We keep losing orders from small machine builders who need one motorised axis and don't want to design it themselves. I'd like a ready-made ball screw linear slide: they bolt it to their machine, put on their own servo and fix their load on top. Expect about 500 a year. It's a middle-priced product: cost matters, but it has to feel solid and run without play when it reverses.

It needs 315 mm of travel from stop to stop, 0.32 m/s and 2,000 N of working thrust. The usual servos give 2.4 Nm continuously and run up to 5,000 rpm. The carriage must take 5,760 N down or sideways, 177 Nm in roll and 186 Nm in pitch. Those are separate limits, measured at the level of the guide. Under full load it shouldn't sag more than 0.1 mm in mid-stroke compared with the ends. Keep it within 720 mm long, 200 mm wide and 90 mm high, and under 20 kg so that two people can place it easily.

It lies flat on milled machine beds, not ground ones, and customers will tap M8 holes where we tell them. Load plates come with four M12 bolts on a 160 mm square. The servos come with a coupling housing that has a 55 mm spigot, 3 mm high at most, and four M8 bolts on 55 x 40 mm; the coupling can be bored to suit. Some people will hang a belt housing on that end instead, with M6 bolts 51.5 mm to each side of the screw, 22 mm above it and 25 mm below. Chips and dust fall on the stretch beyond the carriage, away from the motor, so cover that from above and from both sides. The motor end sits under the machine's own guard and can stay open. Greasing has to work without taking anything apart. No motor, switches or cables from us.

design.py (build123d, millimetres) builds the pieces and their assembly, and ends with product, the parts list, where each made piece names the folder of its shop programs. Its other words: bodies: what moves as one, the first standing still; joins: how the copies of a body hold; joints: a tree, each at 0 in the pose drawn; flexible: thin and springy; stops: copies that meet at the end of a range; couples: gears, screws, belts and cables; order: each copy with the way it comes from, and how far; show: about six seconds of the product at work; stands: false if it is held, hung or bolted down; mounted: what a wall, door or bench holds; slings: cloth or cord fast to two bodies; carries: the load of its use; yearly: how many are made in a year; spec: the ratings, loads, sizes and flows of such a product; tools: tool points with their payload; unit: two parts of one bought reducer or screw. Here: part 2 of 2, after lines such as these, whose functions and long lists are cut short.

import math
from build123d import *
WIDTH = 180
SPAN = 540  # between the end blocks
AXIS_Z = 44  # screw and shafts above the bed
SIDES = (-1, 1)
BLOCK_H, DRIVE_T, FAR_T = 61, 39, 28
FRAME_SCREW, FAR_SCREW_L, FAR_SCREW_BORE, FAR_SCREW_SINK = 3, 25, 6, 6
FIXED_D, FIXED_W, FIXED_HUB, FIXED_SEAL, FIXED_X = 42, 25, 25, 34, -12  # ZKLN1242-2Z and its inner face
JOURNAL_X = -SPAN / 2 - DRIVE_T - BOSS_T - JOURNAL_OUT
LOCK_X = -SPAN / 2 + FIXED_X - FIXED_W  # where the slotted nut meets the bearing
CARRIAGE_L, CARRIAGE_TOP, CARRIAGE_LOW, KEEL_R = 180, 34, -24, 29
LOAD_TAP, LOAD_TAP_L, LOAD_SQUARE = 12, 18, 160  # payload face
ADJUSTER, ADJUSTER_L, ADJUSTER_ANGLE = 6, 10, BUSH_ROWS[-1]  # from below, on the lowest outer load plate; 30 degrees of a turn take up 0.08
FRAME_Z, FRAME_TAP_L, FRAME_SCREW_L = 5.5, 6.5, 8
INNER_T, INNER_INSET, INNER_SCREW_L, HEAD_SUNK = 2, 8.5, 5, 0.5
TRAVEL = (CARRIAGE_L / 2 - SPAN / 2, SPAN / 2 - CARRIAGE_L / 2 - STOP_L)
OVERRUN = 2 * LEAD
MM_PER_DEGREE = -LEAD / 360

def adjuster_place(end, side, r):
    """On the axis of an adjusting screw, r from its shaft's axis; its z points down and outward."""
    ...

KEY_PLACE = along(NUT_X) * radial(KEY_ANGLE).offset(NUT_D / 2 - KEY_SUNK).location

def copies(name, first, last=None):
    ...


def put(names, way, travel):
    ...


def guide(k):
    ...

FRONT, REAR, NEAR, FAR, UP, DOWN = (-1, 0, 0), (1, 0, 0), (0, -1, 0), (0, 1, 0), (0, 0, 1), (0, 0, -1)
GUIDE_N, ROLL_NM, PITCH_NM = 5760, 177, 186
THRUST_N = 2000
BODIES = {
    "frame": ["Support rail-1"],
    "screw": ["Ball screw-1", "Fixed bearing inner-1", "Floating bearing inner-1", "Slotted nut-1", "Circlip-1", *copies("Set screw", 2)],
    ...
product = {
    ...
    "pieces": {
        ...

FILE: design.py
        "Adjusting screw": {"bought": f"ISO4026 M{ADJUSTER}x{ADJUSTER_L}", "finish": "blackened steel"},
        "Fold screw": {"bought": f"ISO10642 M{FRAME_SCREW}x{INNER_SCREW_L}"},
        "Frame screw": {"bought": f"ISO7380 M{FRAME_SCREW}x{FRAME_SCREW_L}", "finish": "blackened steel"},
        "Far frame screw": {"bought": f"ISO4762 M{FRAME_SCREW}x{FAR_SCREW_L}", "finish": "blackened steel"},
    },
    "bodies": BODIES,
    "joins": [
        *[[block, name, "clamp"] for block in ("Drive block-1", "Far block-1") for name in copies("Shaft", 2)],
        ["Floating bearing inner-1", "Ball screw-1", "press"],
        ["Circlip-1", "Ball screw-1", "snap"],
        ["Key-1", "Ball nut-1", "press"],
        *[[name, "Carriage-1", "press"] for name in copies("Shaft wiper", 4)],
        ["Nut ring-1", "Carriage-1", "glue"],  # retaining adhesive in the thread, 23 Nm
        ["Bearing ring-1", "Drive block-1", "glue"],  # retaining adhesive in the thread, 28 Nm
    ],
    "joints": [
        {"name": "screw", "type": "hinge", "on": "frame", "moves": "screw", "at": [LOCK_X + FIXED_W / 2, 0, AXIS_Z], "axis": [1, 0, 0],
         "range": sorted(mm / MM_PER_DEGREE for mm in TRAVEL)},
        {"name": "travel", "type": "slide", "on": "frame", "moves": "carriage", "at": [0, 0, AXIS_Z], "axis": [1, 0, 0], "range": list(TRAVEL)},
    ],
    "stops": [{"joint": "travel", "at": TRAVEL[0], "between": ["Carriage-1", "Drive block-1"]},
              {"joint": "travel", "at": TRAVEL[1], "between": ["Carriage-1", "Stop post-1"]}],
    "couples": [{"follows": "travel", "drive": "screw", "ratio": MM_PER_DEGREE, "between": ["Ball nut-1", "Ball screw-1"], "unit": True}],
    "slings": [["Bellows-1", "carriage", "frame"]],
    # The slotted nut is tightened to 8 Nm; its set screws are then turned up in turn under the boss's hole and tightened to 2 Nm.
    # The adjusting screws are set last, with the carriage at the drive block, until its drag just rises. All grease ways are filled.
    # Locating screws (3 Nm), adjusting, shaft, bracing and frame screws and the stop post go in with thread locker.
    "order": [
        guide(1), guide(2), {"put": ["@guide 1"]}, put("@guide 2", FAR, 30),
        {"group": "ball screw drive", "steps": [
            {"put": ["Ball screw-1", "Ball nut-1", *copies("Nut wiper", 2)]}, put("Key-1", Plane(KEY_PLACE).z_dir, 10)]},
        {"group": "carriage", "steps": [
            {"put": ["Carriage-1"]}, put(copies("Ball bushing", 2), FRONT, 80), put(copies("Ball bushing", 3, 4), REAR, 80),
            put(["Locating screw-1", "Locating screw-3", "Grease nipple-1", "Grease nipple-3"], NEAR, 25),
            put(["Locating screw-2", "Locating screw-4", "Grease nipple-2", "Grease nipple-4", "Grease nipple-5"], FAR, 25),
            *[put([f"Adjusting screw-{k}", f"Adjusting screw-{k + 2}"], Plane(adjuster_place(1, side, 0)).z_dir, 25) for k, side in enumerate(SIDES, 1)],
            put("Plug-1", UP, 10), put(copies("Shaft wiper", 2), FRONT, 10), put(copies("Shaft wiper", 3, 4), REAR, 10),
            put("@ball screw drive", FRONT, 390), put("Nut sleeve-1", FRONT, 360), put("Nut ring-1", FRONT, 280)]},
        put("@carriage", FRONT, 610),
        put(["Floating bearing inner-1", "Floating bearing outer-1"], REAR, 30), put("Circlip-1", REAR, 10),
        {"group": "far end", "steps": [{"put": ["Far block-1"]}, put("Stop post-1", FRONT, 15)]}, put("@far end", REAR, 80),
        {"group": "drive end", "steps": [
            {"put": ["Drive block-1"]}, put(["Fixed bearing inner-1", "Fixed bearing outer-1"], REAR, 45), put("Bearing ring-1", REAR, 15)]},
        {"group": "lock nut", "steps": [{"put": ["Slotted nut-1"]}, put("Set screw-1", DOWN, 15), put("Set screw-2", UP, 15)]},
        put("@drive end", FRONT, 95), put("@lock nut", FRONT, 55),
        put(copies("Clamp screw", 4), UP, 60),
        {"group": "bellows", "steps": [
            {"put": ["Bellows-1"]}, put(copies("Inner frame", 2), DOWN, 60),
            put("Carriage frame-1", FRONT, 10), put(copies("Fold screw", 4), FRONT, 10), put("Block frame-1", REAR, 10), put(copies("Fold screw", 5, 8), REAR, 10)]},
        put("@bellows", UP, 60), put(copies("Frame screw", 2), REAR, 12), put(copies("Far frame screw", 2), REAR, 35),
    ],
    "show": [{"move": {"screw": mm / MM_PER_DEGREE}, "seconds": seconds} for mm, seconds in ((TRAVEL[0] + OVERRUN, 1.5), (TRAVEL[1] - OVERRUN, 3), (0, 1.5))],
    "tools": [{"on": "Carriage-1", "at": [0, 0, AXIS_Z + CARRIAGE_TOP], "payload_kg": round(GUIDE_N / 9.81)}],  # what the guide bears on a level bed; upright, the thrust is the limit
    "carries": [{"on": ["Carriage-1"], "newtons": GUIDE_N}],
    "stands": False,
    "mounted": copies("Support rail", 2),
    "spec": {
        "size": [SPAN / 2 + FAR_T - JOURNAL_X, WIDTH, AXIS_Z + CARRIAGE_TOP],
        "grams": 18000,
        "work": [{"drive": "screw", "by": "motor", "out": "travel", "travel": TRAVEL[1] - TRAVEL[0], "newtons": THRUST_N}],  # 1.8 Nm from the user's motor
        "loads": [{"on": "Carriage-1", "newtons": round(newtons), "way": list(way), "at": [x, y, AXIS_Z + CARRIAGE_TOP]} for newtons, way, x, y in (
            (GUIDE_N, FAR, 0, 0), (THRUST_N, REAR, 0, 0), (ROLL_NM * 2000 / LOAD_SQUARE, DOWN, 0, LOAD_SQUARE / 2), (PITCH_NM * 2000 / LOAD_SQUARE, DOWN, LOAD_SQUARE / 2, 0))],
    },
}
